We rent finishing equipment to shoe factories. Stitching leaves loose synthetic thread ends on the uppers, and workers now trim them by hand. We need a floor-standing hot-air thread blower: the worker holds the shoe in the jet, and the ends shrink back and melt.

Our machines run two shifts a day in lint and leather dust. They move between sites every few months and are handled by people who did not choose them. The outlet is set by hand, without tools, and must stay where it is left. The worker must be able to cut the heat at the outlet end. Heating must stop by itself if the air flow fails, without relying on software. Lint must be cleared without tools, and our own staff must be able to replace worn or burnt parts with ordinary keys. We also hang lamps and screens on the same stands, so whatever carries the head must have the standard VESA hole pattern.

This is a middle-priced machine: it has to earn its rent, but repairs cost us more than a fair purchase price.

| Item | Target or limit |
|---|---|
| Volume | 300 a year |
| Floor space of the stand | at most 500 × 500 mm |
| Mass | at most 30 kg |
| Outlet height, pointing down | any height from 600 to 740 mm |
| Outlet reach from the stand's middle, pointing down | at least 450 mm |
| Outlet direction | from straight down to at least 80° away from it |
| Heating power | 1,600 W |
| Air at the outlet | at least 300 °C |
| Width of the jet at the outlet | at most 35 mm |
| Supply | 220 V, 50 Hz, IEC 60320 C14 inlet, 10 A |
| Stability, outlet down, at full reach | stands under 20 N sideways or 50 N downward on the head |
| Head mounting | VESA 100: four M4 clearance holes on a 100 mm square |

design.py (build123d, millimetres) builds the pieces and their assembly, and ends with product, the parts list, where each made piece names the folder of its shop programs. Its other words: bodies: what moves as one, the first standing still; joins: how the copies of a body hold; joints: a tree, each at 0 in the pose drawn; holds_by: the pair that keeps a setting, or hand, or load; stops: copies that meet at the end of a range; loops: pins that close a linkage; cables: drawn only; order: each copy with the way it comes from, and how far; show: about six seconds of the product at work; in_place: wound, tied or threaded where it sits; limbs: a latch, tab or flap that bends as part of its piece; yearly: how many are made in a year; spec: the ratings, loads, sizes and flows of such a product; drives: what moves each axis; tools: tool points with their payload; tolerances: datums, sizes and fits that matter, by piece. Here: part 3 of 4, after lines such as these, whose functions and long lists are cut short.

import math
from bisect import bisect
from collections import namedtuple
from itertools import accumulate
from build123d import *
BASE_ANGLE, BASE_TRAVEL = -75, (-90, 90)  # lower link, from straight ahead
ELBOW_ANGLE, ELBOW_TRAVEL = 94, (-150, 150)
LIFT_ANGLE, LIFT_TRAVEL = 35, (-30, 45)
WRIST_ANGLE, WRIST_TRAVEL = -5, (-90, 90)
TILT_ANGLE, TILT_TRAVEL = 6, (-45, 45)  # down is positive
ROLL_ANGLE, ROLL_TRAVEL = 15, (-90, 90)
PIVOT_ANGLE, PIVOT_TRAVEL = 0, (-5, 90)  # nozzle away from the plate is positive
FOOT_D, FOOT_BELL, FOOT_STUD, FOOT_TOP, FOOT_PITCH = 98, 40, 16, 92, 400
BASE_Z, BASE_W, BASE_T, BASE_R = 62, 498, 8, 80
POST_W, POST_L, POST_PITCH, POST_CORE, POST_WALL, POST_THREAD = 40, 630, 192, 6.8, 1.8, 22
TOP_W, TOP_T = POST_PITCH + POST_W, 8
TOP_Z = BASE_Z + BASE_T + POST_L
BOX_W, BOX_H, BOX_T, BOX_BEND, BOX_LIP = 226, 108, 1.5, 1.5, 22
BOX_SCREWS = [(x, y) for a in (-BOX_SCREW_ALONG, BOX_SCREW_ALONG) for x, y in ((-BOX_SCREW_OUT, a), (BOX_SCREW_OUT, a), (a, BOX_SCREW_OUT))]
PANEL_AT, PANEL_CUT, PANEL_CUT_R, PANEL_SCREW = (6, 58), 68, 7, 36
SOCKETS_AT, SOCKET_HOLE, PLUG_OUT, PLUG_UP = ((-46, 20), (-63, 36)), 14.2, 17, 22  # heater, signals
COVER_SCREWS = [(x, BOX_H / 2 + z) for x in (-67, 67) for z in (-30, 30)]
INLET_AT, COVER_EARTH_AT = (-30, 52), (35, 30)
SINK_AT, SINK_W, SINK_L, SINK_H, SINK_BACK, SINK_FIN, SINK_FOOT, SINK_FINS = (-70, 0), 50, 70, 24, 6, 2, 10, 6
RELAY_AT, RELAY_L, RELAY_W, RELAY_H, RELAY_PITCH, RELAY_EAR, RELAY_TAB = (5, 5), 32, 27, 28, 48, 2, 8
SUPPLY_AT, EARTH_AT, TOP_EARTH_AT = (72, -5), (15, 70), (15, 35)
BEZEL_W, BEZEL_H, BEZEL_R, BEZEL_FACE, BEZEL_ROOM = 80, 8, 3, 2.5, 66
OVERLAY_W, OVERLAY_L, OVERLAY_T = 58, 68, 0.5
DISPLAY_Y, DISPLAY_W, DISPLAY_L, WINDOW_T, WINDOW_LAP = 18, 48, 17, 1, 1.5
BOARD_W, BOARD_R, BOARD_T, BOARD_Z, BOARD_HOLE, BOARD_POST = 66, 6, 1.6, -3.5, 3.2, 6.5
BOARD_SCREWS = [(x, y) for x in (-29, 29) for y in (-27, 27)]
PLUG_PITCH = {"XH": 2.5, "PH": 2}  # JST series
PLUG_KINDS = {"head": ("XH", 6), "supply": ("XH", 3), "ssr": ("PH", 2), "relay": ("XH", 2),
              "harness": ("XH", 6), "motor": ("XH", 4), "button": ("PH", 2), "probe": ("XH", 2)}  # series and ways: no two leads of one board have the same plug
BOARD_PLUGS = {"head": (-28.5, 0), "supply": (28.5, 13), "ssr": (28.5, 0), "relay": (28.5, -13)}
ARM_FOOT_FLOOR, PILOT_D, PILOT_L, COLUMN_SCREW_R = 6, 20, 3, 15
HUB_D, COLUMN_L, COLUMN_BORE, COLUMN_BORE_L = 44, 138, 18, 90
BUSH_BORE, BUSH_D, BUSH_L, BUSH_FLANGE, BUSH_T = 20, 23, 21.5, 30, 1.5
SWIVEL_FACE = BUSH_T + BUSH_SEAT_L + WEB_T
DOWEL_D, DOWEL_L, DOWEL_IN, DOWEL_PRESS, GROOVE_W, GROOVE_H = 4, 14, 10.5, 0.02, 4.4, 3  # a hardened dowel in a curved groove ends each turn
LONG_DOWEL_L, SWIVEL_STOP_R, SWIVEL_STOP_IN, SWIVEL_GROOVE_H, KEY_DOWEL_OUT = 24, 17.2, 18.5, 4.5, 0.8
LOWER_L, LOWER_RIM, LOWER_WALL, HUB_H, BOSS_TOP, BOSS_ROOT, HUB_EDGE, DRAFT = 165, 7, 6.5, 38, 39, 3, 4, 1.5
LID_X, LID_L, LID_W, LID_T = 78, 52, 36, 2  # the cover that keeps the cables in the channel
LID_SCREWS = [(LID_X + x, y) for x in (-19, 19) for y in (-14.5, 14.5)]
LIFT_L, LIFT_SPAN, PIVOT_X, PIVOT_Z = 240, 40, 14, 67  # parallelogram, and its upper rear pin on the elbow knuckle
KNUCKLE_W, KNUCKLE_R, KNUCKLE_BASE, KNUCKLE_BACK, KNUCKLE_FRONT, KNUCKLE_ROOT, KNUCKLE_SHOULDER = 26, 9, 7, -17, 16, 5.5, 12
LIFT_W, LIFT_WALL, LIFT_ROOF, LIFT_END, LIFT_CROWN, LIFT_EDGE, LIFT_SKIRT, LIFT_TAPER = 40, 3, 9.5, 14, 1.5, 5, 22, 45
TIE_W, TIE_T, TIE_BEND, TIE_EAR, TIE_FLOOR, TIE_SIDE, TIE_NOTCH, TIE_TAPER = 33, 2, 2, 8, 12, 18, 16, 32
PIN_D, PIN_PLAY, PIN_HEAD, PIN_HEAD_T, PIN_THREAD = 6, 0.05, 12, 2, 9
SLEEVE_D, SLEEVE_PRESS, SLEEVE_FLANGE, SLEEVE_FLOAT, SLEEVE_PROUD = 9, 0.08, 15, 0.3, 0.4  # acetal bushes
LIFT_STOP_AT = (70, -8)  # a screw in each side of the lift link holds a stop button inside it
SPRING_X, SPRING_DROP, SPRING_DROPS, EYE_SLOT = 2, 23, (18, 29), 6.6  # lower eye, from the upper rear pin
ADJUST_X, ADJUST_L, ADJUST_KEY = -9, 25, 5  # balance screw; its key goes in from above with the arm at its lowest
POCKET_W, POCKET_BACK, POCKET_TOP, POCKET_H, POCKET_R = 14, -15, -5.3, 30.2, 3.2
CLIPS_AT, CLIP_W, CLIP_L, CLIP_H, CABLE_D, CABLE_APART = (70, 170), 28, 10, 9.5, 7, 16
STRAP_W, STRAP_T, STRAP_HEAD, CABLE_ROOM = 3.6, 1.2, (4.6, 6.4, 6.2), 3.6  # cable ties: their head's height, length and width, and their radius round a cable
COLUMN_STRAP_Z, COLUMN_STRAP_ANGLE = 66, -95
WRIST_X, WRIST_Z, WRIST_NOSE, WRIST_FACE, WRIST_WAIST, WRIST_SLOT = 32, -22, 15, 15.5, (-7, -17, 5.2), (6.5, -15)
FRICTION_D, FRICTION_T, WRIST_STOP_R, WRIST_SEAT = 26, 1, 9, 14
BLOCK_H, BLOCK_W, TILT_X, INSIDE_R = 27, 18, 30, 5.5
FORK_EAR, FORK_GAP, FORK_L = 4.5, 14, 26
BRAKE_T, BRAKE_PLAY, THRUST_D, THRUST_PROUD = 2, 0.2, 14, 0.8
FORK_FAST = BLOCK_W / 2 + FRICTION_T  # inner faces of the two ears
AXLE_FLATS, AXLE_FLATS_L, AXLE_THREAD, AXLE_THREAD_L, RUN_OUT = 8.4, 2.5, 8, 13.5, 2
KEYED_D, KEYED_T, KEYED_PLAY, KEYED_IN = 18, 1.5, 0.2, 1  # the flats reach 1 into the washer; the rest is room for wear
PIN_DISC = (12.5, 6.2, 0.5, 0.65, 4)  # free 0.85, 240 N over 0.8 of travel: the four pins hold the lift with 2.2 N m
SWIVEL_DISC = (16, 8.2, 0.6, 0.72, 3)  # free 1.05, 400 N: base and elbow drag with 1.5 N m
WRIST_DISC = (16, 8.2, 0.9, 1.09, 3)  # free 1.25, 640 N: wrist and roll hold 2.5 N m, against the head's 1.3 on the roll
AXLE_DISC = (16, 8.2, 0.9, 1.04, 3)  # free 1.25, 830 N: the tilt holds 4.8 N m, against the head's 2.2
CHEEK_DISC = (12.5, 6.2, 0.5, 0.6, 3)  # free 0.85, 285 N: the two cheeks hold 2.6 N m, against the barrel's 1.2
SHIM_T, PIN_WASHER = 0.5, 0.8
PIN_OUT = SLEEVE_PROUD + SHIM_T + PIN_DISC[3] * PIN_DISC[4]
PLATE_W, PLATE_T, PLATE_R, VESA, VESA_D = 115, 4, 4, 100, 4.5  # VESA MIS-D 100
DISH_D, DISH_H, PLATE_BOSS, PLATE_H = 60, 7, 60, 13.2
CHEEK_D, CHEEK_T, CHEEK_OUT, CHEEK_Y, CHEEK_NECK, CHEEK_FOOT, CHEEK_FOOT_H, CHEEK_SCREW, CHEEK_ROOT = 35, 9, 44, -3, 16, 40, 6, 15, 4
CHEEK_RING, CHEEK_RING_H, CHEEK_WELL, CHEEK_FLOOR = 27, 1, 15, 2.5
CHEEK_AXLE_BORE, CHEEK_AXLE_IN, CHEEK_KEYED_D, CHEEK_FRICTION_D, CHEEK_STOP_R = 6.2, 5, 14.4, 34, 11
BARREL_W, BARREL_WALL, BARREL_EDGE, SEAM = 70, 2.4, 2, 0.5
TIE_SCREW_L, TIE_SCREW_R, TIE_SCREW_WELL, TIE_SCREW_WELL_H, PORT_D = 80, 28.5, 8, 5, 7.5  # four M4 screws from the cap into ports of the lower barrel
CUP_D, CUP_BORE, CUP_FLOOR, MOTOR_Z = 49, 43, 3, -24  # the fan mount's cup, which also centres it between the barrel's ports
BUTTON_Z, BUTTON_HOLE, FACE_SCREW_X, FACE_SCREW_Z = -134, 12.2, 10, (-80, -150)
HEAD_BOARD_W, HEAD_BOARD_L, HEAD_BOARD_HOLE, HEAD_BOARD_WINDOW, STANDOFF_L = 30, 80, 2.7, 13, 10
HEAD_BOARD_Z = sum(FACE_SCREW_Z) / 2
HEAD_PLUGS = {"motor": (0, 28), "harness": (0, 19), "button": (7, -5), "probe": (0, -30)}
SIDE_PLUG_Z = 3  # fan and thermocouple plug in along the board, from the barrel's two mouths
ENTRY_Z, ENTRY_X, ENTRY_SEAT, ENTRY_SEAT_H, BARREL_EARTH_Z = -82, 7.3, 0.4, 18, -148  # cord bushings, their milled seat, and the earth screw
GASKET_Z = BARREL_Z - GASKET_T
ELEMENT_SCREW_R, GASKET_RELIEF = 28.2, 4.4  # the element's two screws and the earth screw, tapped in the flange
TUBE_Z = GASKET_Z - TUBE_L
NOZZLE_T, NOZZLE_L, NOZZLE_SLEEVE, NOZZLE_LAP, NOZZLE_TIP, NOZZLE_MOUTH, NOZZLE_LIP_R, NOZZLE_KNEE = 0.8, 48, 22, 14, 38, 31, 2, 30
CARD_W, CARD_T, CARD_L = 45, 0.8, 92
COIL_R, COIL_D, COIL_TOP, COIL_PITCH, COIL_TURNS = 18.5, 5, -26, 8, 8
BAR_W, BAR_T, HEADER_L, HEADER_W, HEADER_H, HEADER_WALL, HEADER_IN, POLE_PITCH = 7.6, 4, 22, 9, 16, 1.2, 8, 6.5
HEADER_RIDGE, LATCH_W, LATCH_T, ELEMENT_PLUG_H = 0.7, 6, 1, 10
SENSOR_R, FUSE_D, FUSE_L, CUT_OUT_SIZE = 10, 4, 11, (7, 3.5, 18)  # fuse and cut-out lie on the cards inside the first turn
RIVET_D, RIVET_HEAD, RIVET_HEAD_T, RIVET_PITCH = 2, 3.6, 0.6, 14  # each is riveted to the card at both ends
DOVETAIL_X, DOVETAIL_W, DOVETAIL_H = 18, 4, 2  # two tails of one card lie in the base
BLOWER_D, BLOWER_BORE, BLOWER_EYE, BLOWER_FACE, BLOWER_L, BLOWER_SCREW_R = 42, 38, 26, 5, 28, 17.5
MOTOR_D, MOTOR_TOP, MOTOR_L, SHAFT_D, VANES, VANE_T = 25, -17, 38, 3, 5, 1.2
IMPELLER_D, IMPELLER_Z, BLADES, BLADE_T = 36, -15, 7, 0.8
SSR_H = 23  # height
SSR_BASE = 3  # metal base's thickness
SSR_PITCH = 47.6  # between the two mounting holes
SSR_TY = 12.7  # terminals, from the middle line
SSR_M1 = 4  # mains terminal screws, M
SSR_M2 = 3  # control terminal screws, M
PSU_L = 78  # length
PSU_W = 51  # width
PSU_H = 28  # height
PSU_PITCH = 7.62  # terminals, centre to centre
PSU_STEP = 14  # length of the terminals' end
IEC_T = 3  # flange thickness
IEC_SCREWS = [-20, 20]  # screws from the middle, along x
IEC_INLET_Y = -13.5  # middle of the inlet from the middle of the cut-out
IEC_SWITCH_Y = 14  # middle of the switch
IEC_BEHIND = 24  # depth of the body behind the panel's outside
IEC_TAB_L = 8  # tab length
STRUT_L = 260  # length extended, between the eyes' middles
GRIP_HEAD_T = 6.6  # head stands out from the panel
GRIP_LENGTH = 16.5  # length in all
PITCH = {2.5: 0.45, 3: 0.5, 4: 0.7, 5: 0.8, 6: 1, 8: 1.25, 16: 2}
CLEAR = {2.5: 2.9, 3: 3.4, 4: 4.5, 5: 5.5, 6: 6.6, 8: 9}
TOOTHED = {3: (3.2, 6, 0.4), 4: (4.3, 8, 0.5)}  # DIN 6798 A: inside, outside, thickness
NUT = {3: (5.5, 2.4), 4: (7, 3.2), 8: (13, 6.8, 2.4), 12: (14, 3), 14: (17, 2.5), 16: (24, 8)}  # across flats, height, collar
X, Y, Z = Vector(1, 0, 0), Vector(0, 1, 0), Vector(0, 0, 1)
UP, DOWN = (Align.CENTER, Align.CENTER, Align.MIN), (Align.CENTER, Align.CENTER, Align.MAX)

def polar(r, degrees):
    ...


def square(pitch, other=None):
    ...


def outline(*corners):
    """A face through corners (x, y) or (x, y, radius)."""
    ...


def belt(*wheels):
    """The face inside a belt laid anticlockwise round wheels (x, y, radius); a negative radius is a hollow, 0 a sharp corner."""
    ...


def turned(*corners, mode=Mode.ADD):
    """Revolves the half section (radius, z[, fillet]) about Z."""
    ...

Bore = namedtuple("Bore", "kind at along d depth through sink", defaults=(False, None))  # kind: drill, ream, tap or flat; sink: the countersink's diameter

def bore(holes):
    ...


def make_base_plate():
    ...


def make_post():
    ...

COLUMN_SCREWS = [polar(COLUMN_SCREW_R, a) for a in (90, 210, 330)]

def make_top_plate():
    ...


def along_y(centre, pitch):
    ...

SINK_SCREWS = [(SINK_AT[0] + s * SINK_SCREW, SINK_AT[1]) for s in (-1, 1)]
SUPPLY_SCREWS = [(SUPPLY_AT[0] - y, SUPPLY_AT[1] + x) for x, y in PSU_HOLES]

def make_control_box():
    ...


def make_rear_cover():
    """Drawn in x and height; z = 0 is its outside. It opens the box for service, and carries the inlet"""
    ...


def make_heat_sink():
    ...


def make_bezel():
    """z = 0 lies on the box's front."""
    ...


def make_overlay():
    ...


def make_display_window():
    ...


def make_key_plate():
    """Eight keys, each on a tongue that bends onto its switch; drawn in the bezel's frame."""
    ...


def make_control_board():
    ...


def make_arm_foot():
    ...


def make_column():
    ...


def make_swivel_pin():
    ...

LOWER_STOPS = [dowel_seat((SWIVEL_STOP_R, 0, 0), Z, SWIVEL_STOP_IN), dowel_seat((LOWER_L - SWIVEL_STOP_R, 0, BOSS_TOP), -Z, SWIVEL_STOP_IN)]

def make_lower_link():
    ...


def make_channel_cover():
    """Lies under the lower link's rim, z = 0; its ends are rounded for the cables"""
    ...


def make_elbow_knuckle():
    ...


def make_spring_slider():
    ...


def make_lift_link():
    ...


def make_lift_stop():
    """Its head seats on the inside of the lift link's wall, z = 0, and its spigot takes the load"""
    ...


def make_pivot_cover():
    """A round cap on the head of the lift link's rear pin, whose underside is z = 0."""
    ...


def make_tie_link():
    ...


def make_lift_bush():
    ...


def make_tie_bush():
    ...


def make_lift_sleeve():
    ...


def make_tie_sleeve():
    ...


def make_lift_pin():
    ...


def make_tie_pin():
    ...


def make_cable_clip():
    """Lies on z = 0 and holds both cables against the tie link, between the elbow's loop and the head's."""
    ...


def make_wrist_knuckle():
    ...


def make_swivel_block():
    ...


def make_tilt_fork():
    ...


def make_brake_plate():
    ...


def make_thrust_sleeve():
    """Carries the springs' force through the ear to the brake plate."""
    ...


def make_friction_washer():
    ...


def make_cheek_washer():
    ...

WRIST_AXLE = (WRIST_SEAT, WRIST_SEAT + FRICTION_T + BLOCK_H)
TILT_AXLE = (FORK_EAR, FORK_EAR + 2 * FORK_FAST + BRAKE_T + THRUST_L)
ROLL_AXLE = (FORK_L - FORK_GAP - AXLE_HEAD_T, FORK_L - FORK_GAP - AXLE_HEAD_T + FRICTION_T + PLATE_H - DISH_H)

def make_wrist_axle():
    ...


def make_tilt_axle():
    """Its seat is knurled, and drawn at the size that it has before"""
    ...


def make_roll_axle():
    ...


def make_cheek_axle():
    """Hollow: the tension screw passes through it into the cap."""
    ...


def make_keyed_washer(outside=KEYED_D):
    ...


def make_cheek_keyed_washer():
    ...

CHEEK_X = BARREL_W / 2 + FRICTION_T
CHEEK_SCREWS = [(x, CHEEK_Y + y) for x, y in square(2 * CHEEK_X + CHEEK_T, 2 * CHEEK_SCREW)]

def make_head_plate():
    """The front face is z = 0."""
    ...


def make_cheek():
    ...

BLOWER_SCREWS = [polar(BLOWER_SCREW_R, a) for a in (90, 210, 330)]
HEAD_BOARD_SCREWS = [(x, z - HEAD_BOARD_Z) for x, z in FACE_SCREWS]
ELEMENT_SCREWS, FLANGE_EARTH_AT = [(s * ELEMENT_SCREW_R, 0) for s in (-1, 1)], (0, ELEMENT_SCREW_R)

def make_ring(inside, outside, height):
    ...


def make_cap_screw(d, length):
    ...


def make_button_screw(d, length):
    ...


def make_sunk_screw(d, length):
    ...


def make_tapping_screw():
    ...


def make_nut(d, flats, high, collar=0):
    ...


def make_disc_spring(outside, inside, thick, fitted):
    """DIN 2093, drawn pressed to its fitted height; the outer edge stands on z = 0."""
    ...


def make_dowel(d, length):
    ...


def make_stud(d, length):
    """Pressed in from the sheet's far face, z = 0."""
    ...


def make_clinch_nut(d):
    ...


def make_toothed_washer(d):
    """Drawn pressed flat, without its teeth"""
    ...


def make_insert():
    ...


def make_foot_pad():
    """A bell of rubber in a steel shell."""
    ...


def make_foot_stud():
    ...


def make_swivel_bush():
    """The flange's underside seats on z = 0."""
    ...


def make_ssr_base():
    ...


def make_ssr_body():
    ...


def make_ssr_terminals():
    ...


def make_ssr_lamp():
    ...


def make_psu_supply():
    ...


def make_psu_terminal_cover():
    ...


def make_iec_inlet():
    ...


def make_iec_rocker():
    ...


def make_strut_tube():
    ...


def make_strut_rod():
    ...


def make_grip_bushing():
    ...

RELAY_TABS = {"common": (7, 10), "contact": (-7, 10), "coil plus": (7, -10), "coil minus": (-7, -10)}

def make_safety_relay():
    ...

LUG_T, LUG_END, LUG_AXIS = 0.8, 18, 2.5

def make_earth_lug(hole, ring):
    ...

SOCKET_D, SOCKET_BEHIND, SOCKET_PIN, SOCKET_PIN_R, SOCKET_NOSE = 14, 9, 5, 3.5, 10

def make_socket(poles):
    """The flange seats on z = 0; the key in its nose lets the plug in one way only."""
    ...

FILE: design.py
def make_plug_ring():
    with BuildPart() as ring:
        turned((6, 2.5), (8, 2.5), (8.5, 3), (8.5, SOCKET_NOSE), (8, SOCKET_NOSE + 0.5), (4.4, SOCKET_NOSE + 0.5), (4.4, SOCKET_NOSE), (6, SOCKET_NOSE))
    return ring.part


def make_plug_body():
    """Angled: the cable leaves toward +y."""
    with BuildPart() as plug:
        turned((0, 3.5), (4.4, 3.5), (4.4, SOCKET_NOSE + 0.5), (6.5, SOCKET_NOSE + 0.5), (6.5, PLUG_OUT + 7, 3), (0, PLUG_OUT + 7))
        with Locations((0, 4.4, 3.5)):
            Box(1.5, 1.8, SOCKET_NOSE - 3.5, align=UP, mode=Mode.SUBTRACT)
        with Locations(Location((0, 0, PLUG_OUT), (-90, 0, 0))):
            Cone(5.5, 4.5, PLUG_UP, align=UP)
    return plug.part


BUTTON_D, BUTTON_THREAD, BUTTON_END, BUTTON_STROKE = 12, 12, 23, 1.5


def make_button_body():
    """The head seats on z = 0."""
    r = BUTTON_D / 2
    with BuildPart() as body:
        turned((0, -18), (r - 1, -18), (r - 1, -BUTTON_THREAD), (r, -BUTTON_THREAD), (r, 0), (7, 0), (7, 0.7), (6.2, 1.5), (4.6, 1.5), (4.6, -2.6), (0, -2.6))
        with Locations((-2.5, 0, -18), (2.5, 0, -18)):
            Box(0.5, 2.2, BUTTON_END - 18, align=DOWN)
    return body.part


def make_button():
    with BuildPart() as button:
        turned((0, -1), (4.5, -1), (4.5, 1.8, 0.25), (0, 1.8))
    return button.part


MOTOR_HOLES = [Bore("tap", (x, y, 0), -Z, 2.5, 4) for x, y in BLOWER_SCREWS]


def make_motor_stator():
    """The blower's shroud, guide vanes and motor case"""
    eye, inside, motor = BLOWER_EYE / 2, BLOWER_BORE / 2, MOTOR_D / 2
    with BuildPart() as stator:
        turned((eye, 0), (BLOWER_D / 2, 0, 0.5), (BLOWER_D / 2, -BLOWER_L), (inside, -BLOWER_L), (inside, eye - inside - BLOWER_FACE), (eye, -BLOWER_FACE))
        with Locations((0, 0, -BLOWER_L)):
            with PolarLocations((motor + inside) / 2, VANES):
                Box(inside - motor + 1, VANE_T, BLOWER_L + MOTOR_TOP - 1, align=UP)
        turned((0, -MOTOR_L), (motor, -MOTOR_L, 2), (motor, MOTOR_TOP), (SHAFT_D / 2 + 0.03, MOTOR_TOP), (SHAFT_D / 2 + 0.03, MOTOR_TOP - 6), (4.3, MOTOR_TOP - 6), (4.3, 4 - MOTOR_L), (0, 4 - MOTOR_L))
        bore(MOTOR_HOLES)
    return stator.part


def make_motor_rotor():
    """Magnet, shaft and the balanced mixed-flow impeller, its blades drawn straight"""
    eye, rim, nose = BLOWER_EYE / 2 - 0.3, IMPELLER_D / 2, -BLOWER_FACE - 1
    with BuildPart() as rotor:
        turned((0, 4.1 - MOTOR_L), (4, 4.1 - MOTOR_L), (4, MOTOR_TOP - 6.1), (SHAFT_D / 2, MOTOR_TOP - 6.1), (SHAFT_D / 2, IMPELLER_Z - 1), (MOTOR_D / 2 + 1, IMPELLER_Z - 1),
               (MOTOR_D / 2 + 1, IMPELLER_Z), (SHAFT_D, nose + 1), (0, nose + 1))
        for k in range(BLADES):
            extrude(Rot(0, 0, 360 * k / BLADES) * (Plane.XZ * outline((SHAFT_D, nose), (eye, nose), (rim, nose + eye - rim), (rim, IMPELLER_Z), (SHAFT_D, IMPELLER_Z))), BLADE_T / 2, both=True)
    return rotor.part


TURNS = [COIL_TOP - k * COIL_PITCH for k in range(COIL_TURNS)]


def dovetails():
    half = DOVETAIL_W / 2
    return [Plane.XZ * outline((x - half, 0), (x + half, 0), (x + half + 1, DOVETAIL_H), (x - half - 1, DOVETAIL_H)) for x in (-DOVETAIL_X, DOVETAIL_X)]


def card_rivets(x=0, z=0):
    return [Plane.XZ * Pos(x, z + s * RIVET_PITCH / 2) for s in (-1, 1)]


def make_card_rivets():
    with BuildPart() as rivets:
        with Locations(*card_rivets()):
            Cylinder(RIVET_HEAD / 2, CARD_T + 2 * RIVET_HEAD_T)
            Cylinder(RIVET_HEAD, CARD_T, mode=Mode.SUBTRACT)
            Cylinder(RIVET_D / 2, CARD_T)
    return rivets.part


def make_element():
    """Two crossed mica cards that carry the coil, clear of the grille and free to grow; the thermocouple lies in their crossing"""
    with BuildPart() as cards:
        with BuildSketch(Plane.XZ) as card:
            Rectangle(CARD_W, CARD_L, align=(Align.CENTER, Align.MAX))
            with Locations(*[(s * COIL_R, z) for z in TURNS for s in (-1, 1)]):
                Circle(COIL_D / 2, mode=Mode.SUBTRACT)
        extrude(amount=CARD_T / 2, both=True)
        extrude(Plane.YZ * card.sketch_local, CARD_T / 2, both=True)
        extrude(dovetails(), CARD_T / 2, both=True)
        with Locations(*card_rivets(-SENSOR_R, COIL_TOP), *card_rivets(SENSOR_R, COIL_TOP)):
            Cylinder(RIVET_D / 2, CARD_T, mode=Mode.SUBTRACT)
    return cards.part


def make_element_coil():
    """The coiled resistance wire, each turn drawn as its envelope"""
    with BuildPart() as coil:
        with Locations(*[(0, 0, z) for z in TURNS]):
            Torus(COIL_R, COIL_D / 2)
    return coil.part


def header_room(play=0):
    """One corner is cut off, so that the plug goes in one way only."""
    x, y = HEADER_L / 2 - HEADER_WALL - play, HEADER_W / 2 - HEADER_WALL - play
    return Plane.XY.offset(HEADER_H) * outline((-x, -y), (x, -y), (x, y - 2), (x - 2, y), (-x, y))


def make_element_base():
    """A ceramic bar that carries the cards, with the socket for live, neutral and earth and a ridge for the plug's latch"""
    with BuildPart() as base:
        with BuildSketch():
            SlotCenterToCenter(2 * ELEMENT_SCREW_R, BAR_W)
            with Locations(*ELEMENT_SCREWS):
                Circle(CLEAR[3] / 2, mode=Mode.SUBTRACT)
        extrude(amount=BAR_T)
        extrude(dovetails(), BAR_W, both=True, mode=Mode.SUBTRACT)
        Box(HEADER_L, HEADER_W, HEADER_H, align=UP)
        extrude(header_room(), HEADER_IN, dir=-Z, mode=Mode.SUBTRACT)
        face = -HEADER_W / 2
        extrude(Plane.YZ * outline((face, HEADER_H - 1), (face - HEADER_RIDGE, HEADER_H - 3), (face, HEADER_H - 3)), LATCH_W / 2, both=True)
    return base.part


def make_element_plug():
    """Crimped on the heater cord's cores; drawn in the base's frame"""
    face, top, hook = -HEADER_W / 2, HEADER_H + ELEMENT_PLUG_H, HEADER_H - 3.1
    arm = face - HEADER_RIDGE - 0.1
    with BuildPart() as plug:
        with Locations((0, 0, HEADER_H)):
            Box(HEADER_L, HEADER_W, ELEMENT_PLUG_H, align=UP)
        extrude(header_room(0.1), HEADER_IN - 0.3, dir=-Z)
        extrude(Plane.YZ * outline((face, top), (arm - LATCH_T, top), (arm - LATCH_T, hook - 2), (arm, hook - 2), (face - 0.1, hook), (arm, hook), (arm, top - 2), (face, top - 2)), LATCH_W / 2, both=True)
    return plug.part


def make_thermal_fuse():
    rivets, r = make_card_rivets(), FUSE_D / 2
    with BuildPart() as fuse:
        add(rivets)
        with Locations((0, CARD_T / 2 + r, 0)):
            Cylinder(r, FUSE_L)
            Cylinder(r - RIVET_HEAD_T / 2, RIVET_PITCH)
    return fuse.part


def make_thermal_cut_out():
    rivets = make_card_rivets()
    with BuildPart() as cut_out:
        with Locations((0, -(CARD_T + CUT_OUT_SIZE[1]) / 2, 0)):
            Box(*CUT_OUT_SIZE)
        fillet(cut_out.edges().filter_by(Axis.Z), 1)
        add(rivets)
    return cut_out.part


def make_strap(*wheels):
    """A cable tie, drawn tight round circles (x, y, radius), with its head on the first and its tail cut off."""
    x, y, r = wheels[0]
    with BuildPart() as strap:
        extrude(belt(*[(*wheel[:2], wheel[2] + STRAP_T) for wheel in wheels]), STRAP_W / 2, both=True)
        with Locations((x - r, y, 0)):
            Box(*STRAP_HEAD, align=(Align.MAX, Align.CENTER, Align.CENTER))
        extrude(belt(*wheels), STRAP_W, both=True, mode=Mode.SUBTRACT)
    return strap.part


def make_cable_tie():
    return make_strap((-CABLE_ROOM, 0, CABLE_ROOM), (CABLE_ROOM, 0, CABLE_ROOM))


def make_column_tie():
    """Holds both cables on the column, so that the arm's swing does not pull on their plugs"""
    return make_strap((0, 0, HUB_D / 2), *[(HUB_D / 2 + CABLE_D / 2, s * CABLE_ROOM, CABLE_ROOM) for s in (-1, 1)])


# ======== Where each link stands ========
FRONT = Rot(90, 0, 0)  # a part's z points to -y, its y up
BACK = Rot(-90, 0, 0) * Rot(0, 0, 180)  # a part's z points to +y, its y up
OVER = Rot(180, 0, 0)
AHEAD = Rot(0, 90, 0)  # a part's z points to +x

WORLD = Location()
BOX = Pos(0, 0, TOP_Z - BOX_H)
FLOOR = BOX * Pos(0, 0, BOX_T)
PANEL = BOX * Pos(PANEL_AT[0], -BOX_W / 2, PANEL_AT[1]) * FRONT
SOCKETS = [BOX * Pos(x, -BOX_W / 2, z) * FRONT for x, z in SOCKETS_AT]
COVER = BOX * Pos(0, BOX_W / 2 + BOX_T, 0) * FRONT
INLET = BOX * Pos(INLET_AT[0], BOX_W / 2 + BOX_T, INLET_AT[1]) * BACK
COVER_LUG = COVER * Pos(*COVER_EARTH_AT, BOX_T) * Rot(0, 0, 180)
SINK, RELAY, EARTH = (FLOOR * Pos(*at) for at in (SINK_AT, RELAY_AT, EARTH_AT))
SUPPLY = FLOOR * Pos(*SUPPLY_AT) * Rot(0, 0, 90)
SSR = SINK * Pos(0, 0, SINK_H) * Rot(0, 0, 90)
EARTH_LUGS = [EARTH * Pos(0, 0, k * LUG_T) * Rot(0, 0, a) for k, a in enumerate((180, 225, 330, 30, 280))]  # inlet, head, supply, top plate, cover
TOP_EARTH = Pos(*TOP_EARTH_AT, TOP_Z) * OVER
TOP_LUG = TOP_EARTH * Pos(0, 0, TOOTHED[4][2]) * Rot(0, 0, 110)
COLUMN = Pos(0, 0, TOP_Z + TOP_T + ARM_FOOT_FLOOR)
COLUMN_STRAP = Pos(0, 0, TOP_Z + TOP_T + COLUMN_STRAP_Z) * Rot(0, 0, COLUMN_STRAP_ANGLE)
LOWER = COLUMN * Pos(0, 0, COLUMN_L + BUSH_T) * Rot(0, 0, BASE_ANGLE - 90)
ELBOW = LOWER * Pos(LOWER_L, 0, BOSS_TOP + BUSH_T) * Rot(0, 0, ELBOW_ANGLE)
LIFT = ELBOW * Pos(PIVOT_X, 0, PIVOT_Z) * Rot(0, -LIFT_ANGLE, 0)
TIE = ELBOW * Pos(PIVOT_X, 0, PIVOT_Z - LIFT_SPAN) * Rot(0, -LIFT_ANGLE, 0)
WRIST = LIFT * Pos(LIFT_L, 0, 0) * Rot(0, LIFT_ANGLE, 0)
SLIDER = ELBOW * Pos(PIVOT_X + SPRING_X, 0, PIVOT_Z - SPRING_DROP)
RUN, RISE = polar(LIFT_L, LIFT_ANGLE)
SPRING = SLIDER * Rot(0, -math.degrees(math.atan2(RISE + SPRING_DROP, RUN - SPRING_X)), 0)
SPRING_FITTED = math.hypot(RISE + SPRING_DROP, RUN - SPRING_X)
STRUT = SPRING * Pos(SPRING_FITTED, 0, 0) * Rot(0, 0, 180) * FRONT
NOSE = WRIST * Pos(WRIST_X, 0, WRIST_Z)
BLOCK = NOSE * Pos(0, 0, FRICTION_T) * Rot(0, 0, WRIST_ANGLE)

TILT = BLOCK * Pos(TILT_X, 0, BLOCK_H / 2)
FORK = TILT * Rot(0, TILT_ANGLE, 0)
ROLL = FORK * Pos(FORK_L, 0, 0) * AHEAD * Rot(0, 0, 90)  # x to the right, y up, z forward
PLATE = ROLL * Pos(0, 0, FRICTION_T + PLATE_H) * Rot(0, 0, ROLL_ANGLE)
CHEEK_AXIS = PLATE * Pos(0, CHEEK_Y, CHEEK_OUT) * Rot(-90, 0, 0)  # x to the right, y back, z up
HEAD = CHEEK_AXIS * Rot(-PIVOT_ANGLE, 0, 0)
SIDES = [Rot(0, 90 * s, 0) * Rot(0, 0, 180) for s in (1, -1)]  # right, left: z outward, y forward
CHEEKS = [CHEEK_AXIS * side * Pos(0, 0, CHEEK_X) for side in SIDES]
FLATS = [HEAD * side * Pos(0, 0, BARREL_W / 2) for side in SIDES]
MOTOR = HEAD * Pos(0, 0, MOTOR_Z)
BUTTON = HEAD * Pos(0, -BARREL_W / 2, BUTTON_Z) * FRONT
HEAD_BOARD = HEAD * Pos(0, BARREL_WALL + STANDOFF_L - BARREL_W / 2, HEAD_BOARD_Z) * BACK
ENTRIES = [HEAD * Pos(s * ENTRY_X, BARREL_W / 2 - ENTRY_SEAT, ENTRY_Z) * BACK * Rot(0, 0, 90) for s in (1, -1)]  # heater, signals
BARREL_EARTH = HEAD * Pos(0, BARREL_W / 2 - BARREL_WALL, BARREL_EARTH_Z) * FRONT
BARREL_LUGS = [BARREL_EARTH * Pos(0, 0, TOOTHED[3][2] + k * LUG_T) * Rot(0, 0, a) for k, a in enumerate((70, 110))]  # cord, heater's plug
ELEMENT = HEAD * Pos(0, 0, GASKET_Z)
FLANGE_EARTH = ELEMENT * Pos(*FLANGE_EARTH_AT)
FLANGE_LUG = FLANGE_EARTH * Pos(0, 0, TOOTHED[3][2]) * Rot(0, 0, 225)
TUBE = HEAD * Pos(0, 0, TUBE_Z)
LINK_PINS = {width: [link * Pos(x, -width / 2, 0) * Rot(-90, 0, 0) for x in (0, LIFT_L)] for link, width in ((LIFT, LIFT_W), (TIE, TIE_W))}
PIN_ENDS = [pin * Pos(0, 0, width + PIN_OUT) for width, pins in LINK_PINS.items() for pin in pins]
PIN_FACES = [end * Pos(0, 0, SLEEVE_PROUD - PIN_OUT) for end in PIN_ENDS]
CLIPS = [TIE * Pos(x, 0, -TIE_FLOOR) * OVER for x in CLIPS_AT]
SWIVEL_PINS = [COLUMN * Pos(0, 0, COLUMN_L), ELBOW * OVER]
LIFT_STOPS = [LIFT * Pos(LIFT_STOP_AT[0], s * (LIFT_W / 2 - LIFT_WALL), LIFT_STOP_AT[1]) * Rot(-90 * s, 0, 0) for s in (-1, 1)]
BRAKE = FORK * Pos(0, -FORK_FAST, 0) * FRONT
AXLES = [NOSE * Pos(0, 0, -WRIST_AXLE[0]), ROLL * Pos(0, 0, -ROLL_AXLE[0]), FORK * Pos(0, FORK_FAST + FORK_EAR, 0) * FRONT]  # wrist, roll, tilt
KEYED_FACES = [axle * Pos(0, 0, face) for axle, face in zip(SWIVEL_PINS + AXLES, (SWIVEL_FACE, SWIVEL_FACE, WRIST_AXLE[1], ROLL_AXLE[1], TILT_AXLE[1]))]
KEYED_DISCS = (SWIVEL_DISC, SWIVEL_DISC, WRIST_DISC, WRIST_DISC, AXLE_DISC)
CHEEK_FACES = [flat * Pos(0, 0, FRICTION_T + CHEEK_FLOOR) for flat in FLATS]
FEET = [Pos(x, y, 0) for x, y in square(FOOT_PITCH)]
POSTS = [Pos(*polar(POST_PITCH / math.sqrt(2), 45 + a), BASE_Z + BASE_T) * Rot(0, 0, a) for a in (0, 90, 180, 270)]
BOARD = PANEL * Pos(0, 0, BOARD_Z - BOARD_T)
STANDOFFS = [HEAD_BOARD * Pos(x, y, -STANDOFF_L) for x, y in HEAD_BOARD_SCREWS]
BALANCE = ELBOW * Pos(PIVOT_X + ADJUST_X, 0, PIVOT_Z + POCKET_TOP - POCKET_H + ADJUST_L)
NOZZLE = TUBE * Pos(0, 0, NOZZLE_LAP - NOZZLE_L)


def disc_stacks(faces, washer, sizes):
    """Where disc springs lie in series on the washer of each face; the last has its inner edge on top."""
    *_, high, count = sizes
    return [face * Pos(0, 0, washer + k * high) * (Location() if (count - k) % 2 else Pos(0, 0, high) * OVER) for face in faces for k in range(count)]


def on_discs(face, sizes):
    return face * Pos(0, 0, KEYED_T + sizes[3] * sizes[4])


# ======== Words for the product ========
def spot(frame, x=0, y=0, z=0):
    return [round(v, 3) for v in (frame * Pos(x, y, z)).position]


def way(frame, x=0, y=0, z=1):
    return [round(v, 5) for v in (frame * Pos(x, y, z)).position - frame.position]


def copies(name, *numbers):
    return [f"{name}-{n}" for n in numbers or (1,)]


def every(name, count):
    return copies(name, *range(1, count + 1))


def put(names, frame=WORLD, *moves):
    """A step of assembly; the moves lead from the pieces' place outward, in the frame's axes."""
    step = {"put": [names] if isinstance(names, str) else names}
    if len(moves) == 1:
        step |= {"from": way(frame, *Vector(moves[0]).normalized()), "travel": Vector(moves[0]).length}
    elif moves:
        step["path"] = [way(frame, *move) for move in moves]
    return step


def group(name, steps, frame, *moves):
    return [{"group": name, "steps": steps}, put("@" + name, frame, *moves)]


def hinge(name, on, moves, frame, axis, travel=None, angle=0, **more):
    return {"name": name, "type": "hinge", "on": on, "moves": moves, "at": spot(frame), "axis": way(frame, *axis), **({"range": [end - angle for end in travel]} if travel else {}), **more}


def thread(male, d, start, end, pitch=None):
    return {"male": male, "d": d, "pitch": pitch or PITCH[d], "from": list(start), "to": list(end)}


def tapped(holes):
    return [thread(False, hole.d, hole.at, Vector(hole.at) + hole.along * hole.depth) for hole in holes if hole.kind == "tap"]


def axle_thread(face):
    shoulder = face + KEYED_IN
    return thread(True, AXLE_THREAD, (0, 0, shoulder + AXLE_THREAD_L), (0, 0, shoulder + RUN_OUT))


def press_seat(d, z):
    """A seat that is pressed into an H7 hole is drawn at the middle of its band."""
    return {"features": [{"at": [d / 2, 0, z], "size": "js7"}]}


def made(folder, material, finish, **more):
    return {"folder": folder, "material": material, "finish": finish, **more}


def bought(name, material, finish, grams, **more):
    return {"bought": name, "material": material, "finish": finish, "grams": grams, **more}


def standard(name, finish="blackened steel"):
    return {"bought": name, "finish": finish}


def dowel(length, grams):
    return bought(f"hardened dowel pin {DOWEL_D} m6 x {length}, steel, ISO 8734", "hardened steel, 60 HRC", "ground steel", grams)


def shim(inside, outside, grams):
    return bought(f"shim ring {inside} x {outside} x {SHIM_T}, steel, DIN 988", "steel strip, cold rolled", "steel", grams)


def toothed_washer(d, grams):
    return bought(f"toothed lock washer M{d}, DIN 6798 A, " + " x ".join(map(str, TOOTHED[d])), "stainless spring steel 301", "stainless steel", grams)


def disc_spring(series, sizes, newtons, finish, grams):
    outside, inside, thick, *_ = sizes
    return bought(f"disc spring DIN 2093 {series}, {outside} x {inside} x {thick}, {newtons} N", "spring steel", finish, grams, **({"flexible": True} if thick <= 0.8 else {}))


def panel_nut(d, pitch, grams):
    flats, high = NUT[d]
    return bought(f"thin panel nut M{d}x{pitch}, hexagon {flats}, {high} thick, brass", "brass C360", "nickel", grams, threads=[thread(False, d, (0, 0, 0), (0, 0, high), pitch)])


# ======== Cables ========
WIRE_D, LEAD_D, BUNDLE_D, BEND = 2.2, 1.2, 4, 4  # 1 mm2 core, signal core, signal bundle; bend radius in diameters
BROWN, BLUE, GREEN, RED, GREY = (f"{colour} plastic" for colour in ("brown", "blue", "green", "red", "grey"))
BRAID = "white glass fibre"


def rounded(corners):
    """Points and directions along a line through corners (body, point, radius); a bend is tighter where its legs are short."""
    points = [corner[1] for corner in corners]
    heads = [(b - a).normalized() for a, b in zip(points, points[1:])]
    slopes = [0, *[math.tan(math.radians(a.get_angle(b)) / 2) for a, b in zip(heads, heads[1:])], 0]
    room = [(b - a).length / (s + t + 1e-9) for a, b, s, t in zip(points, points[1:], slopes, slopes[1:])]
    through = [(corners[0][0], points[0], heads[0])]
    for k, (body, point, radius) in enumerate(corners[1:-1], 1):
        r, before, after = min(radius, room[k - 1], room[k]), heads[k - 1], heads[k]
        middle = [(point + (after - before).normalized() * r * (math.hypot(1, slopes[k]) - 1), (before + after).normalized())] if slopes[k] > 0.4 else []
        for place, head in ((point - before * r * slopes[k], before), *middle, (point + after * r * slopes[k], after)):
            if min((place - through[-1][1]).length, (place - points[-1]).length) > 0.5:
                through.append((body, place, head))
    return [[body, [round(v, 3) for v in point], [round(v, 4) for v in head]] for body, point, head in [*through, (corners[-1][0], points[-1], heads[-1])]]


def wire(body, d, finish, start, end, via=(), out=(10, 10), frame=WORLD):
    """From one terminal to another; it leaves each along the terminal's z, and passes corners given in the frame."""
    corners = [spot(start), spot(start, z=out[0]), *[spot(frame, *corner) for corner in via], spot(end, z=out[1]), spot(end)]
    return {"d": d, "finish": finish, "through": rounded([(body, Vector(corner), BEND * d) for corner in corners])}


def arm_cable(side):
    """From its plug to the barrel; side is 1 for the heater's cable and -1 for the signals'. Corners are x, y, z and the bend's radius."""
    plug, entry = SOCKETS[side < 0] * Pos(0, PLUG_UP, PLUG_OUT), ENTRIES[side < 0]
    near, clip = side * (CABLE_D + 0.4) / 2, side * CABLE_APART / 2
    over, under, tight, slack = TOP_Z + TOP_T + 2 * CABLE_D, -TIE_FLOOR - CABLE_D / 2 - 0.3, 4 * CABLE_D, 12 * CABLE_D
    column = HUB_D / 2 + CABLE_D / 2, side * CABLE_ROOM
    runs = [("stand", WORLD, [(*spot(plug), 0), (*spot(plug, y=14), slack), (5 * side - 50, spot(plug)[1], over, tight)]),
            ("stand", COLUMN_STRAP, [(36, near, over + 6 - COLUMN_STRAP.position.Z, slack), (*column, -14, slack), (*column, 10, slack)]),
            ("lower link", LOWER, [(*polar(33, 40 + 7 * side), 2 * side - 48, slack), (33, 4 * side, 3 * side - 24, slack),
                                   (32, near, 17, tight), (LID_X + LID_L / 2, near, 17, slack), (LOWER_L - 30, near, -3.5, slack), (LOWER_L - 2, near, -3.5, tight)]),
            ("elbow", ELBOW, [(2 * side, 6 * side - 42, -106 - 4 * side, slack), (-4, side - 94, -140 - 3 * side, slack), (56, 2 * side - 90, -123 - 4 * side, slack), (60, 3 * side - 43, -82 - 2 * side, slack),
                              (49, near - 22, -44, slack), (38, near - 2, 0, slack)]),
            ("tie link", TIE, [(CLIPS_AT[0] - 36, clip, under, slack), (CLIPS_AT[1] + 28, clip, under, slack)]),
            ("plate", PLATE, [(29 + 6 * side, -74 - 3 * side, -99, slack), (66 + 2 * side, 11 + 2 * side, -126, slack),  # an arch behind the plate: slack for wrist, tilt, roll and pivot at their ends
                              (25 + 2 * side, 11 + 6 * side, side - 6, slack), (77 + 4 * side, side - 51, -15, slack)]),
            ("barrel", PLATE, [(73 + near, -107 - 3 * side, near - 38, slack)]),
            ("barrel", entry, [(0, 0, 46 - 2 * near, slack), (0, 0, GRIP_HEAD_T - GRIP_LENGTH - 3, 0)])]
    return {"d": CABLE_D, "finish": "black rubber", "through": rounded([(body, Vector(spot(frame, x, y, z)), r) for body, frame, corners in runs for x, y, z, r in corners])}


def tie_up(cables, body, mark):
    """Draws the two cables together where they pass nearest to the mark; gives the place of their cable tie, which hangs on the cables alone and goes along with that body."""
    stations = [min(cable["through"], key=lambda station: math.dist(station[1], mark)) for cable in cables]
    (one, other), along = (Vector(station[1]) for station in stations), sum((Vector(station[2]) for station in stations), Vector()).normalized()
    place = Plane((one + other) / 2, one - other - along * (one - other).dot(along), along).location
    for cable, station, side in zip(cables, stations, (1, -1)):
        station[:] = body, spot(place, side * CABLE_ROOM), way(place)
        cable["through"] = [each for each in cable["through"] if each is station or math.dist(each[1], station[1]) > CABLE_D]
    return place


ARM_CABLES = [arm_cable(1), arm_cable(-1)]
CABLE_TIES = [tie_up(ARM_CABLES, body, spot(frame, *mark)) for body, frame, marks in (("elbow", ELBOW, ((59, -54, -92), (56, -33, -70))), ("barrel", PLATE, ((75, -66, -21), (62, -90, -32)))) for mark in marks]


def inlet_tab(x, y):
    return INLET * Pos(x, y, -IEC_BEHIND - IEC_TAB_L) * OVER


def ssr_pole(end, side):
    return SSR * Pos(end * (SSR_PITCH / 2 + 0.5), side * SSR_TY, SSR_BASE + 0.55 * (SSR_H - SSR_BASE) + 1 + 0.7 * (SSR_M2 if end > 0 else SSR_M1))


def supply_pole(k):
    """0 to 4: live, neutral, earth, minus, plus."""
    return SUPPLY * Pos(PSU_L / 2 - PSU_STEP / 2 + 0.35 * PSU_PITCH, 3 - PSU_W / 2 + (k + 0.5) * PSU_PITCH, PSU_H - 11.8) * AHEAD


def relay_tab(name):
    return RELAY * Pos(*RELAY_TABS[name], RELAY_H + RELAY_TAB)


def heater_pin(k):
    """0 to 2: earth, neutral, live."""
    return SOCKETS[0] * Pos(*polar(SOCKET_PIN_R, 90 + 120 * k), -SOCKET_BEHIND - SOCKET_PIN) * OVER


def lug_end(place):
    return place * Pos(LUG_END, 0, LUG_AXIS) * AHEAD


def half_pitch(plug):
    return PLUG_PITCH[PLUG_KINDS[plug][0]] / 2


def board_pin(plug, k=0):
    return BOARD * Pos(BOARD_PLUGS[plug][0], BOARD_PLUGS[plug][1] + k * half_pitch(plug), 0) * OVER


def head_pin(plug, k=0):
    return HEAD_BOARD * Pos(HEAD_PLUGS[plug][0] + k * half_pitch(plug), HEAD_PLUGS[plug][1], BOARD_T)


def core(entry, x=0, y=0):
    return entry * Pos(x, y, GRIP_HEAD_T - GRIP_LENGTH - 3) * OVER


def side_pin(plug, k, sense):
    """In a plug that points up the barrel (1) or down (-1)."""
    return head_pin(plug, k) * Pos(0, 0, SIDE_PLUG_Z) * Rot(-90 * sense, 0, 0)


def element_pole(k):
    """1, 0, -1: live, neutral, earth."""
    return ELEMENT * Pos(k * POLE_PITCH, 0, HEADER_H + ELEMENT_PLUG_H)


def box_wires():
    """Corners are in the box's frame"""
    mains, low = lambda *run, **more: wire("stand", WIRE_D, *run, frame=BOX, **more), lambda *run, **more: wire("stand", LEAD_D, *run, frame=BOX, **more)
    pins, switch_in, switch_out, twin = IEC_INLET_Y - 2, IEC_SWITCH_Y - 3.5, IEC_SWITCH_Y + 3.5, WIRE_D / 2 + 0.1
    return [mains(BROWN, inlet_tab(-7, pins), inlet_tab(-4, switch_in)),
            mains(BLUE, inlet_tab(7, pins), inlet_tab(4, switch_in)),
            mains(GREEN, inlet_tab(0, IEC_INLET_Y + 2), lug_end(EARTH_LUGS[0]), [(-30, 55, 22), (-26, 55, 4)], (26, 23)),
            mains(GREEN, lug_end(EARTH_LUGS[1]), heater_pin(0), [(-20, 30, 8), (-20, -45, 8), (-46, -60, 23.5)], (10, 20)),
            mains(GREEN, lug_end(EARTH_LUGS[2]), supply_pole(2), [(58, 62, 5.6)], (10, 32)),
            mains(GREEN, lug_end(EARTH_LUGS[3]), lug_end(TOP_LUG), [(40, 84, 96), (-35, 60, 98), (-25, -5, 104)], (11, 12)),  # slack, to let the box down
            mains(GREEN, lug_end(EARTH_LUGS[4]), lug_end(COVER_LUG), [(12, 44, 46), (2, 84, 46)], (9, 14)),  # slack, to take the cover off
            mains(BROWN, inlet_tab(-4, switch_out - twin), relay_tab("common"), [], (30, 32)),
            mains(BROWN, relay_tab("contact"), ssr_pole(-1, -1), [], (20, 14)),
            mains(BROWN, ssr_pole(-1, 1), heater_pin(2), [(-70, -55, 57), (-36, -62, 34)], (14, 18)),
            mains(BLUE, inlet_tab(4, switch_out - twin), heater_pin(1), [(-34, -45, 68.3), (-54, -50, 40)], (30, 46)),
            mains(BROWN, inlet_tab(-4, switch_out + twin), supply_pole(0), [(60, 66, 71), (86, 52, 50)], (12, 22)),
            mains(BLUE, inlet_tab(4, switch_out + twin), supply_pole(1), [(-12, 60, 80), (55, 58, 78), (80, 46, 50)], (12, 16)),
            low(GREY, supply_pole(3), board_pin("supply", -2), [(67.8, 42, 50), (34.5, -60, 68.5)], (12, 25)),
            low(RED, supply_pole(4), board_pin("supply", 2), [(60.2, 42, 52), (34.5, -60, 73.5)], (12, 25)),
            low(RED, board_pin("ssr", 1), ssr_pole(1, -1), [(30, 32, 62), (-40, 32, 62)], (30, 19)),
            low(GREY, board_pin("ssr", -1), ssr_pole(1, 1), [(32, 38, 56.8), (-60, 38, 56.8)], (30, 14)),
            low(RED, board_pin("relay", 1), relay_tab("coil plus"), [], (30, 9)),
            low(GREY, board_pin("relay", -1), relay_tab("coil minus"), [(10, -40, 43.8)], (25, 7)),
            wire("stand", BUNDLE_D, GREY, SOCKETS[1] * Pos(0, 0, -SOCKET_BEHIND) * OVER, board_pin("head"), out=(24, 28))]


def head_wires():
    """Corners are in the barrel's frame. The leads to heater and blower are long enough to be plugged with the barrel 50 mm open"""
    lead = lambda d, *run, **more: wire("barrel", d, *run, frame=HEAD, **more)
    return [lead(WIRE_D, BROWN, core(ENTRIES[0], 1.5), element_pole(1), [(24, -4, -92), (25, 8, -115), (12, 19, -113)], (14, 27)),
            lead(WIRE_D, BLUE, core(ENTRIES[0], -0.8, 1.3), element_pole(0), [(28, -7, -87), (29, 6, -111), (9, 21, -109)], (22, 31)),
            lead(WIRE_D, GREEN, core(ENTRIES[0], -0.8, -1.3), lug_end(BARREL_LUGS[0]), [(4, 14, -100), (12, 27, -104)], (9, 10)),
            lead(WIRE_D, GREEN, lug_end(BARREL_LUGS[1]), element_pole(-1), [(-9, 9, -99), (-25, -4, -103)], (16, 28)),
            lead(WIRE_D, BRAID, lug_end(FLANGE_LUG), ELEMENT * Pos(-HEADER_L / 2, 0, 10) * Rot(0, -90, 0), out=(10, 11)),
            lead(BUNDLE_D, GREY, core(ENTRIES[1]), head_pin("harness"), out=(9, 14)),
            *[lead(LEAD_D, colour, MOTOR * Pos(-k, 0, -MOTOR_L) * OVER, side_pin("motor", k, 1), [(k - 25, 0, k - 77), (k - 23, -10, -57 - k)], (15 - k, 24 - k))
              for k, colour in zip((-3, -1, 1, 3), (BROWN, BLUE, RED, GREY))],
            *[lead(LEAD_D, RED, BUTTON * Pos(-k * 2.5, 0, -BUTTON_END) * OVER, head_pin("button", k), out=(7, 16)) for k in (-1, 1)],
            *[lead(LEAD_D, BRAID, ELEMENT * Pos(17 + k, 0, BAR_T), side_pin("probe", k, -1), [(23 + k, -10, -140 + k), (17 + k, -14, -165 - k)], (24 + k, 20 + k)) for k in (-1, 1)]]


if __name__ == "__main__":
    button_screw = {size: make_button_screw(*size) for size in ((2.5, 6), (3, 4), (3, 6), (3, 8), (3, 14), (4, 8), (4, 10), (6, 25))}
    nut, toothed = {d: make_nut(d, *size) for d, size in NUT.items()}, {d: make_toothed_washer(d) for d in TOOTHED}
    foot_pad, foot_stud, post, post_screw, top_screw = make_foot_pad(), make_foot_stud(), make_post(), make_cap_screw(8, 25), make_sunk_screw(8, 25)
    clinch_nut, box_screw, insert, tapping_screw, box_lug = make_clinch_nut(4), make_sunk_screw(4, 12), make_insert(), make_tapping_screw(), make_earth_lug(4.3, 8)
    plug_ring, plug_body, column_screw = make_plug_ring(), make_plug_body(), make_cap_screw(6, 25)
    swivel_pin, swivel_bush, long_dowel, keyed_washer = make_swivel_pin(), make_swivel_bush(), make_dowel(DOWEL_D, LONG_DOWEL_L), make_keyed_washer()
    lift_pin, tie_pin, lift_bush, tie_bush, lift_sleeve, tie_sleeve = make_lift_pin(), make_tie_pin(), make_lift_bush(), make_tie_bush(), make_lift_sleeve(), make_tie_sleeve()
    pin_disc, swivel_disc, wrist_disc, axle_disc, cheek_disc = (make_disc_spring(*sizes[:4]) for sizes in (PIN_DISC, SWIVEL_DISC, WRIST_DISC, AXLE_DISC, CHEEK_DISC))
    pin_shim, clip, clip_nut, lift_stop, cable_tie = make_ring(PIN_D, 12, SHIM_T), make_cable_clip(), make_clinch_nut(3), make_lift_stop(), make_cable_tie()
    pin_washer, friction_washer, cheek_washer, cheek_keyed_washer = make_ring(3.2, 9, PIN_WASHER), make_friction_washer(), make_cheek_washer(), make_cheek_keyed_washer()
    cheek_axle, stop_dowel, cheek, earth_stud, inlet_screw = make_cheek_axle(), make_dowel(DOWEL_D, DOWEL_L), make_cheek(), make_stud(4, 12), make_sunk_screw(3, 8)
    tie_screw, flange_screw = make_cap_screw(4, TIE_SCREW_L), make_cap_screw(3, 16)
    standoff, cord_bushing, head_lug = make_nut(2.5, 5, STANDOFF_L), make_grip_bushing(), make_earth_lug(3.2, 6)
    assembly = Compound(children=[
        Pos(0, 0, BASE_Z) * make_base_plate(),  # Base plate-1
        *[foot * foot_pad for foot in FEET],  # Foot pad
        *[foot * foot_stud for foot in FEET],  # Foot stud
        *[foot * Pos(0, 0, BASE_Z) * OVER * nut[FOOT_STUD] for foot in FEET],  # Foot locknut
        *[place * post for place in POSTS],  # Post
        *[place * Pos(0, 0, -BASE_T) * OVER * post_screw for place in POSTS],  # Post screw
        Pos(0, 0, TOP_Z) * make_top_plate(),  # Top plate-1
        *[place * Pos(0, 0, POST_L + TOP_T) * top_screw for place in POSTS],  # Top screw
        BOX * make_control_box(),  # Control box-1
        *[place * clinch_nut for place in (*[Pos(x, y, TOP_Z - BOX_T) * OVER for x, y in BOX_SCREWS], *[COVER * Pos(x, z, 2 * BOX_T) for x, z in COVER_SCREWS])],  # Clinch nut
        *[Pos(x, y, TOP_Z + TOP_T) * box_screw for x, y in BOX_SCREWS],  # Box screw
        SINK * make_heat_sink(),  # Heat sink-1
        *[BOX * Pos(x, y, 0) * OVER * button_screw[4, 8] for x, y in SINK_SCREWS + along_y(RELAY_AT, RELAY_PITCH)],  # Floor screw
        SSR * make_ssr_base(),  # Solid state relay base-1
        SSR * make_ssr_body(),  # Solid state relay body-1
        SSR * make_ssr_terminals(),  # Solid state relay terminals-1
        SSR * make_ssr_lamp(),  # Solid state relay lamp-1
        *[SSR * Pos(s * SSR_PITCH / 2, 0, SSR_BASE) * button_screw[4, 8] for s in (-1, 1)],  # Heat sink screw
        RELAY * make_safety_relay(),  # Safety relay-1
        *[RELAY * Pos(x, y, RELAY_EAR) * nut[4] for x, y in along_y((0, 0), RELAY_PITCH)],  # Relay nut
        SUPPLY * make_psu_supply(),  # Power supply-1
        SUPPLY * make_psu_terminal_cover(),  # Power supply terminal cover-1
        *[BOX * Pos(x, y, 0) * OVER * pin_washer for x, y in SUPPLY_SCREWS],  # Supply washer
        *[BOX * Pos(x, y, -PIN_WASHER) * OVER * button_screw[3, 4] for x, y in SUPPLY_SCREWS],  # Supply screw
        COVER * make_rear_cover(),  # Rear cover-1
        *[COVER * Pos(x, z, 0) * OVER * button_screw[4, 8] for x, z in COVER_SCREWS],  # Cover screw
        *[place * earth_stud for place in (BOX * Pos(*EARTH_AT), COVER * Pos(*COVER_EARTH_AT))],  # Box earth stud
        *[lug * Pos(0, 0, LUG_T + TOOTHED[4][2]) * nut[4] for lug in (EARTH_LUGS[-1], COVER_LUG)],  # Box earth nut
        *[place * box_lug for place in (*EARTH_LUGS, COVER_LUG, TOP_LUG)],  # Box earth terminal
        *[place * toothed[4] for place in (EARTH_LUGS[-1] * Pos(0, 0, LUG_T), COVER_LUG * Pos(0, 0, LUG_T), TOP_EARTH)],  # Box earth washer
        TOP_LUG * Pos(0, 0, LUG_T) * button_screw[4, 8],  # Top earth screw-1
        INLET * make_iec_inlet(),  # Mains inlet-1
        INLET * make_iec_rocker(),  # Mains switch rocker-1
        *[INLET * Pos(x, 0, IEC_T) * inlet_screw for x in IEC_SCREWS],  # Inlet screw
        *[INLET * Pos(x, 0, -BOX_T) * OVER * nut[3] for x in IEC_SCREWS],  # Inlet nut
        SOCKETS[0] * make_socket(3),  # Heater socket-1
        SOCKETS[1] * make_socket(6),  # Signal socket-1
        *[place * Pos(0, 0, -BOX_T) * OVER * nut[SOCKET_D] for place in SOCKETS],  # Socket nut
        SOCKETS[0] * plug_body,  # Heater plug-1
        SOCKETS[0] * plug_ring,  # Heater plug ring-1
        SOCKETS[1] * plug_body,  # Signal plug-1
        SOCKETS[1] * plug_ring,  # Signal plug ring-1
        PANEL * make_bezel(),  # Bezel-1
        *[PANEL * Pos(x, y, 0) * OVER * insert for x, y in square(2 * PANEL_SCREW)],  # Bezel insert
        *[PANEL * Pos(x, y, -BOX_T) * OVER * button_screw[3, 6] for x, y in square(2 * PANEL_SCREW)],  # Bezel screw
        PANEL * Pos(0, 0, BEZEL_H - OVERLAY_T - WINDOW_T) * make_display_window(),  # Display window-1
        PANEL * Pos(0, 0, BEZEL_H - OVERLAY_T) * make_overlay(),  # Overlay-1
        PANEL * make_key_plate(),  # Key plate-1
        BOARD * make_control_board(),  # Control board-1
        *[BOARD * Pos(x, y, 0) * OVER * tapping_screw for x, y in BOARD_SCREWS],  # Board screw
        Pos(0, 0, TOP_Z + TOP_T) * make_arm_foot(),  # Arm foot-1
        COLUMN * make_column(),  # Column-1
        *[Pos(x, y, TOP_Z) * OVER * column_screw for x, y in COLUMN_SCREWS],  # Column screw
        *[place * swivel_pin for place in SWIVEL_PINS],  # Swivel pin
        LOWER * make_lower_link(),  # Lower link-1
        *[place * swivel_bush for place in (LOWER * OVER, LOWER * Pos(LOWER_L, 0, BOSS_TOP))],  # Swivel bush
        *[face * keyed_washer for face in KEYED_FACES],  # Keyed washer
        *[place * swivel_disc for place in disc_stacks(KEYED_FACES[:2], KEYED_T, SWIVEL_DISC)],  # Swivel disc spring
        *[on_discs(face, sizes) * nut[AXLE_THREAD] for face, sizes in zip(KEYED_FACES, KEYED_DISCS)],  # Tension nut
        LOWER * Pos(0, 0, LOWER_RIM) * make_channel_cover(),  # Channel cover-1
        *[LOWER * Pos(x, y, LOWER_RIM - LID_T) * OVER * button_screw[3, 8] for x, y in LID_SCREWS],  # Channel screw
        COLUMN_STRAP * make_column_tie(),  # Column tie-1
        *[place * cable_tie for place in CABLE_TIES],  # Cable tie
        *[LOWER * Plane(seat.at, z_dir=seat.along).location * Pos(0, 0, SWIVEL_STOP_IN - LONG_DOWEL_L) * long_dowel for seat in LOWER_STOPS],  # Swivel stop
        ELBOW * make_elbow_knuckle(),  # Elbow knuckle-1
        SLIDER * make_spring_slider(),  # Spring slider-1
        BALANCE * make_cap_screw(5, ADJUST_L),  # Balance screw-1
        SLIDER * Pos(0, KNUCKLE_W / 2, 0) * FRONT * make_dowel(PIN_D, KNUCKLE_W),  # Slider pin-1
        STRUT * Pos(SPRING_FITTED - STRUT_L, 0, 0) * make_strut_rod(),  # Gas spring rod-1
        STRUT * make_strut_tube(),  # Gas spring tube-1
        LIFT * make_lift_link(),  # Lift link-1
        TIE * make_tie_link(),  # Tie link-1

        *[place * lift_stop for place in LIFT_STOPS],  # Lift stop
        *[place * Pos(0, 0, LIFT_WALL) * button_screw[4, 8] for place in LIFT_STOPS],  # Lift stop screw
        LINK_PINS[LIFT_W][0] * OVER * make_pivot_cover(),  # Pivot cover-1
        *[pin * lift_pin for pin in LINK_PINS[LIFT_W]],  # Lift pin
        *[pin * tie_pin for pin in LINK_PINS[TIE_W]],  # Tie pin
        *[pin * Pos(0, 0, LIFT_WALL) * lift_bush for pin in LINK_PINS[LIFT_W]],  # Lift bush
        *[pin * Pos(0, 0, TIE_T) * tie_bush for pin in LINK_PINS[TIE_W]],  # Tie bush
        *[pin * Pos(0, 0, LIFT_W - LIFT_WALL) * OVER * lift_sleeve for pin in LINK_PINS[LIFT_W]],  # Lift sleeve
        *[pin * Pos(0, 0, TIE_W - TIE_T) * OVER * tie_sleeve for pin in LINK_PINS[TIE_W]],  # Tie sleeve
        *[face * pin_shim for face in PIN_FACES],  # Pin shim
        *[place * pin_disc for place in disc_stacks(PIN_FACES, SHIM_T, PIN_DISC)],  # Pin disc spring
        *[end * pin_washer for end in PIN_ENDS],  # Pin washer
        *[end * Pos(0, 0, PIN_WASHER) * button_screw[3, 8] for end in PIN_ENDS],  # Pin screw
        *[place * clip for place in CLIPS],  # Cable clip
        *[place * Pos(0, 0, -TIE_T) * OVER * clip_nut for place in CLIPS],  # Clip nut
        *[place * Pos(0, 0, CLIP_H) * button_screw[3, 14] for place in CLIPS],  # Clip screw
        WRIST * make_wrist_knuckle(),  # Wrist knuckle-1
        BLOCK * make_swivel_block(),  # Swivel block-1
        FORK * make_tilt_fork(),  # Tilt fork-1
        PLATE * make_head_plate(),  # Head plate-1
        *[place * friction_washer for place in (NOSE, *[TILT * Pos(0, y, 0) * FRONT * Rot(0, 0, 180) for y in (FORK_FAST, -BLOCK_W / 2)], ROLL * Rot(0, 0, 90))],  # Friction washer
        *[place * Pos(0, 0, -DOWEL_IN) * stop_dowel for place in (NOSE * Pos(WRIST_STOP_R, 0), ROLL * Pos(0, WRIST_STOP_R), FLATS[0] * Pos(0, CHEEK_STOP_R))],  # Stop dowel
        FLATS[1] * Pos(0, CHEEK_STOP_R, KEY_DOWEL_OUT - DOWEL_L) * stop_dowel,  # Washer dowel-1
        TILT * Pos(-WRIST_STOP_R, BLOCK_W / 2 - DOWEL_IN, 0) * BACK * stop_dowel,  # Tilt stop-1
        BRAKE * make_brake_plate(),  # Brake plate-1
        BRAKE * Pos(0, 0, BRAKE_T) * make_thrust_sleeve(),  # Thrust sleeve-1
        AXLES[0] * make_wrist_axle(),  # Wrist axle-1
        AXLES[1] * make_roll_axle(),  # Roll axle-1
        AXLES[2] * make_tilt_axle(),  # Tilt axle-1
        *[place * wrist_disc for place in disc_stacks(KEYED_FACES[2:4], KEYED_T, WRIST_DISC)],  # Wrist disc spring
        *[place * axle_disc for place in disc_stacks(KEYED_FACES[4:], KEYED_T, AXLE_DISC)],  # Axle disc spring
        *[place * cheek for place in CHEEKS],  # Cheek
        *[PLATE * Pos(x, y, -PLATE_T) * OVER * button_screw[4, 10] for x, y in CHEEK_SCREWS],  # Cheek screw
        *[flat * Rot(0, 0, 90) * cheek_washer for flat in FLATS],  # Cheek washer
        *[face * cheek_keyed_washer for face in CHEEK_FACES],  # Cheek keyed washer
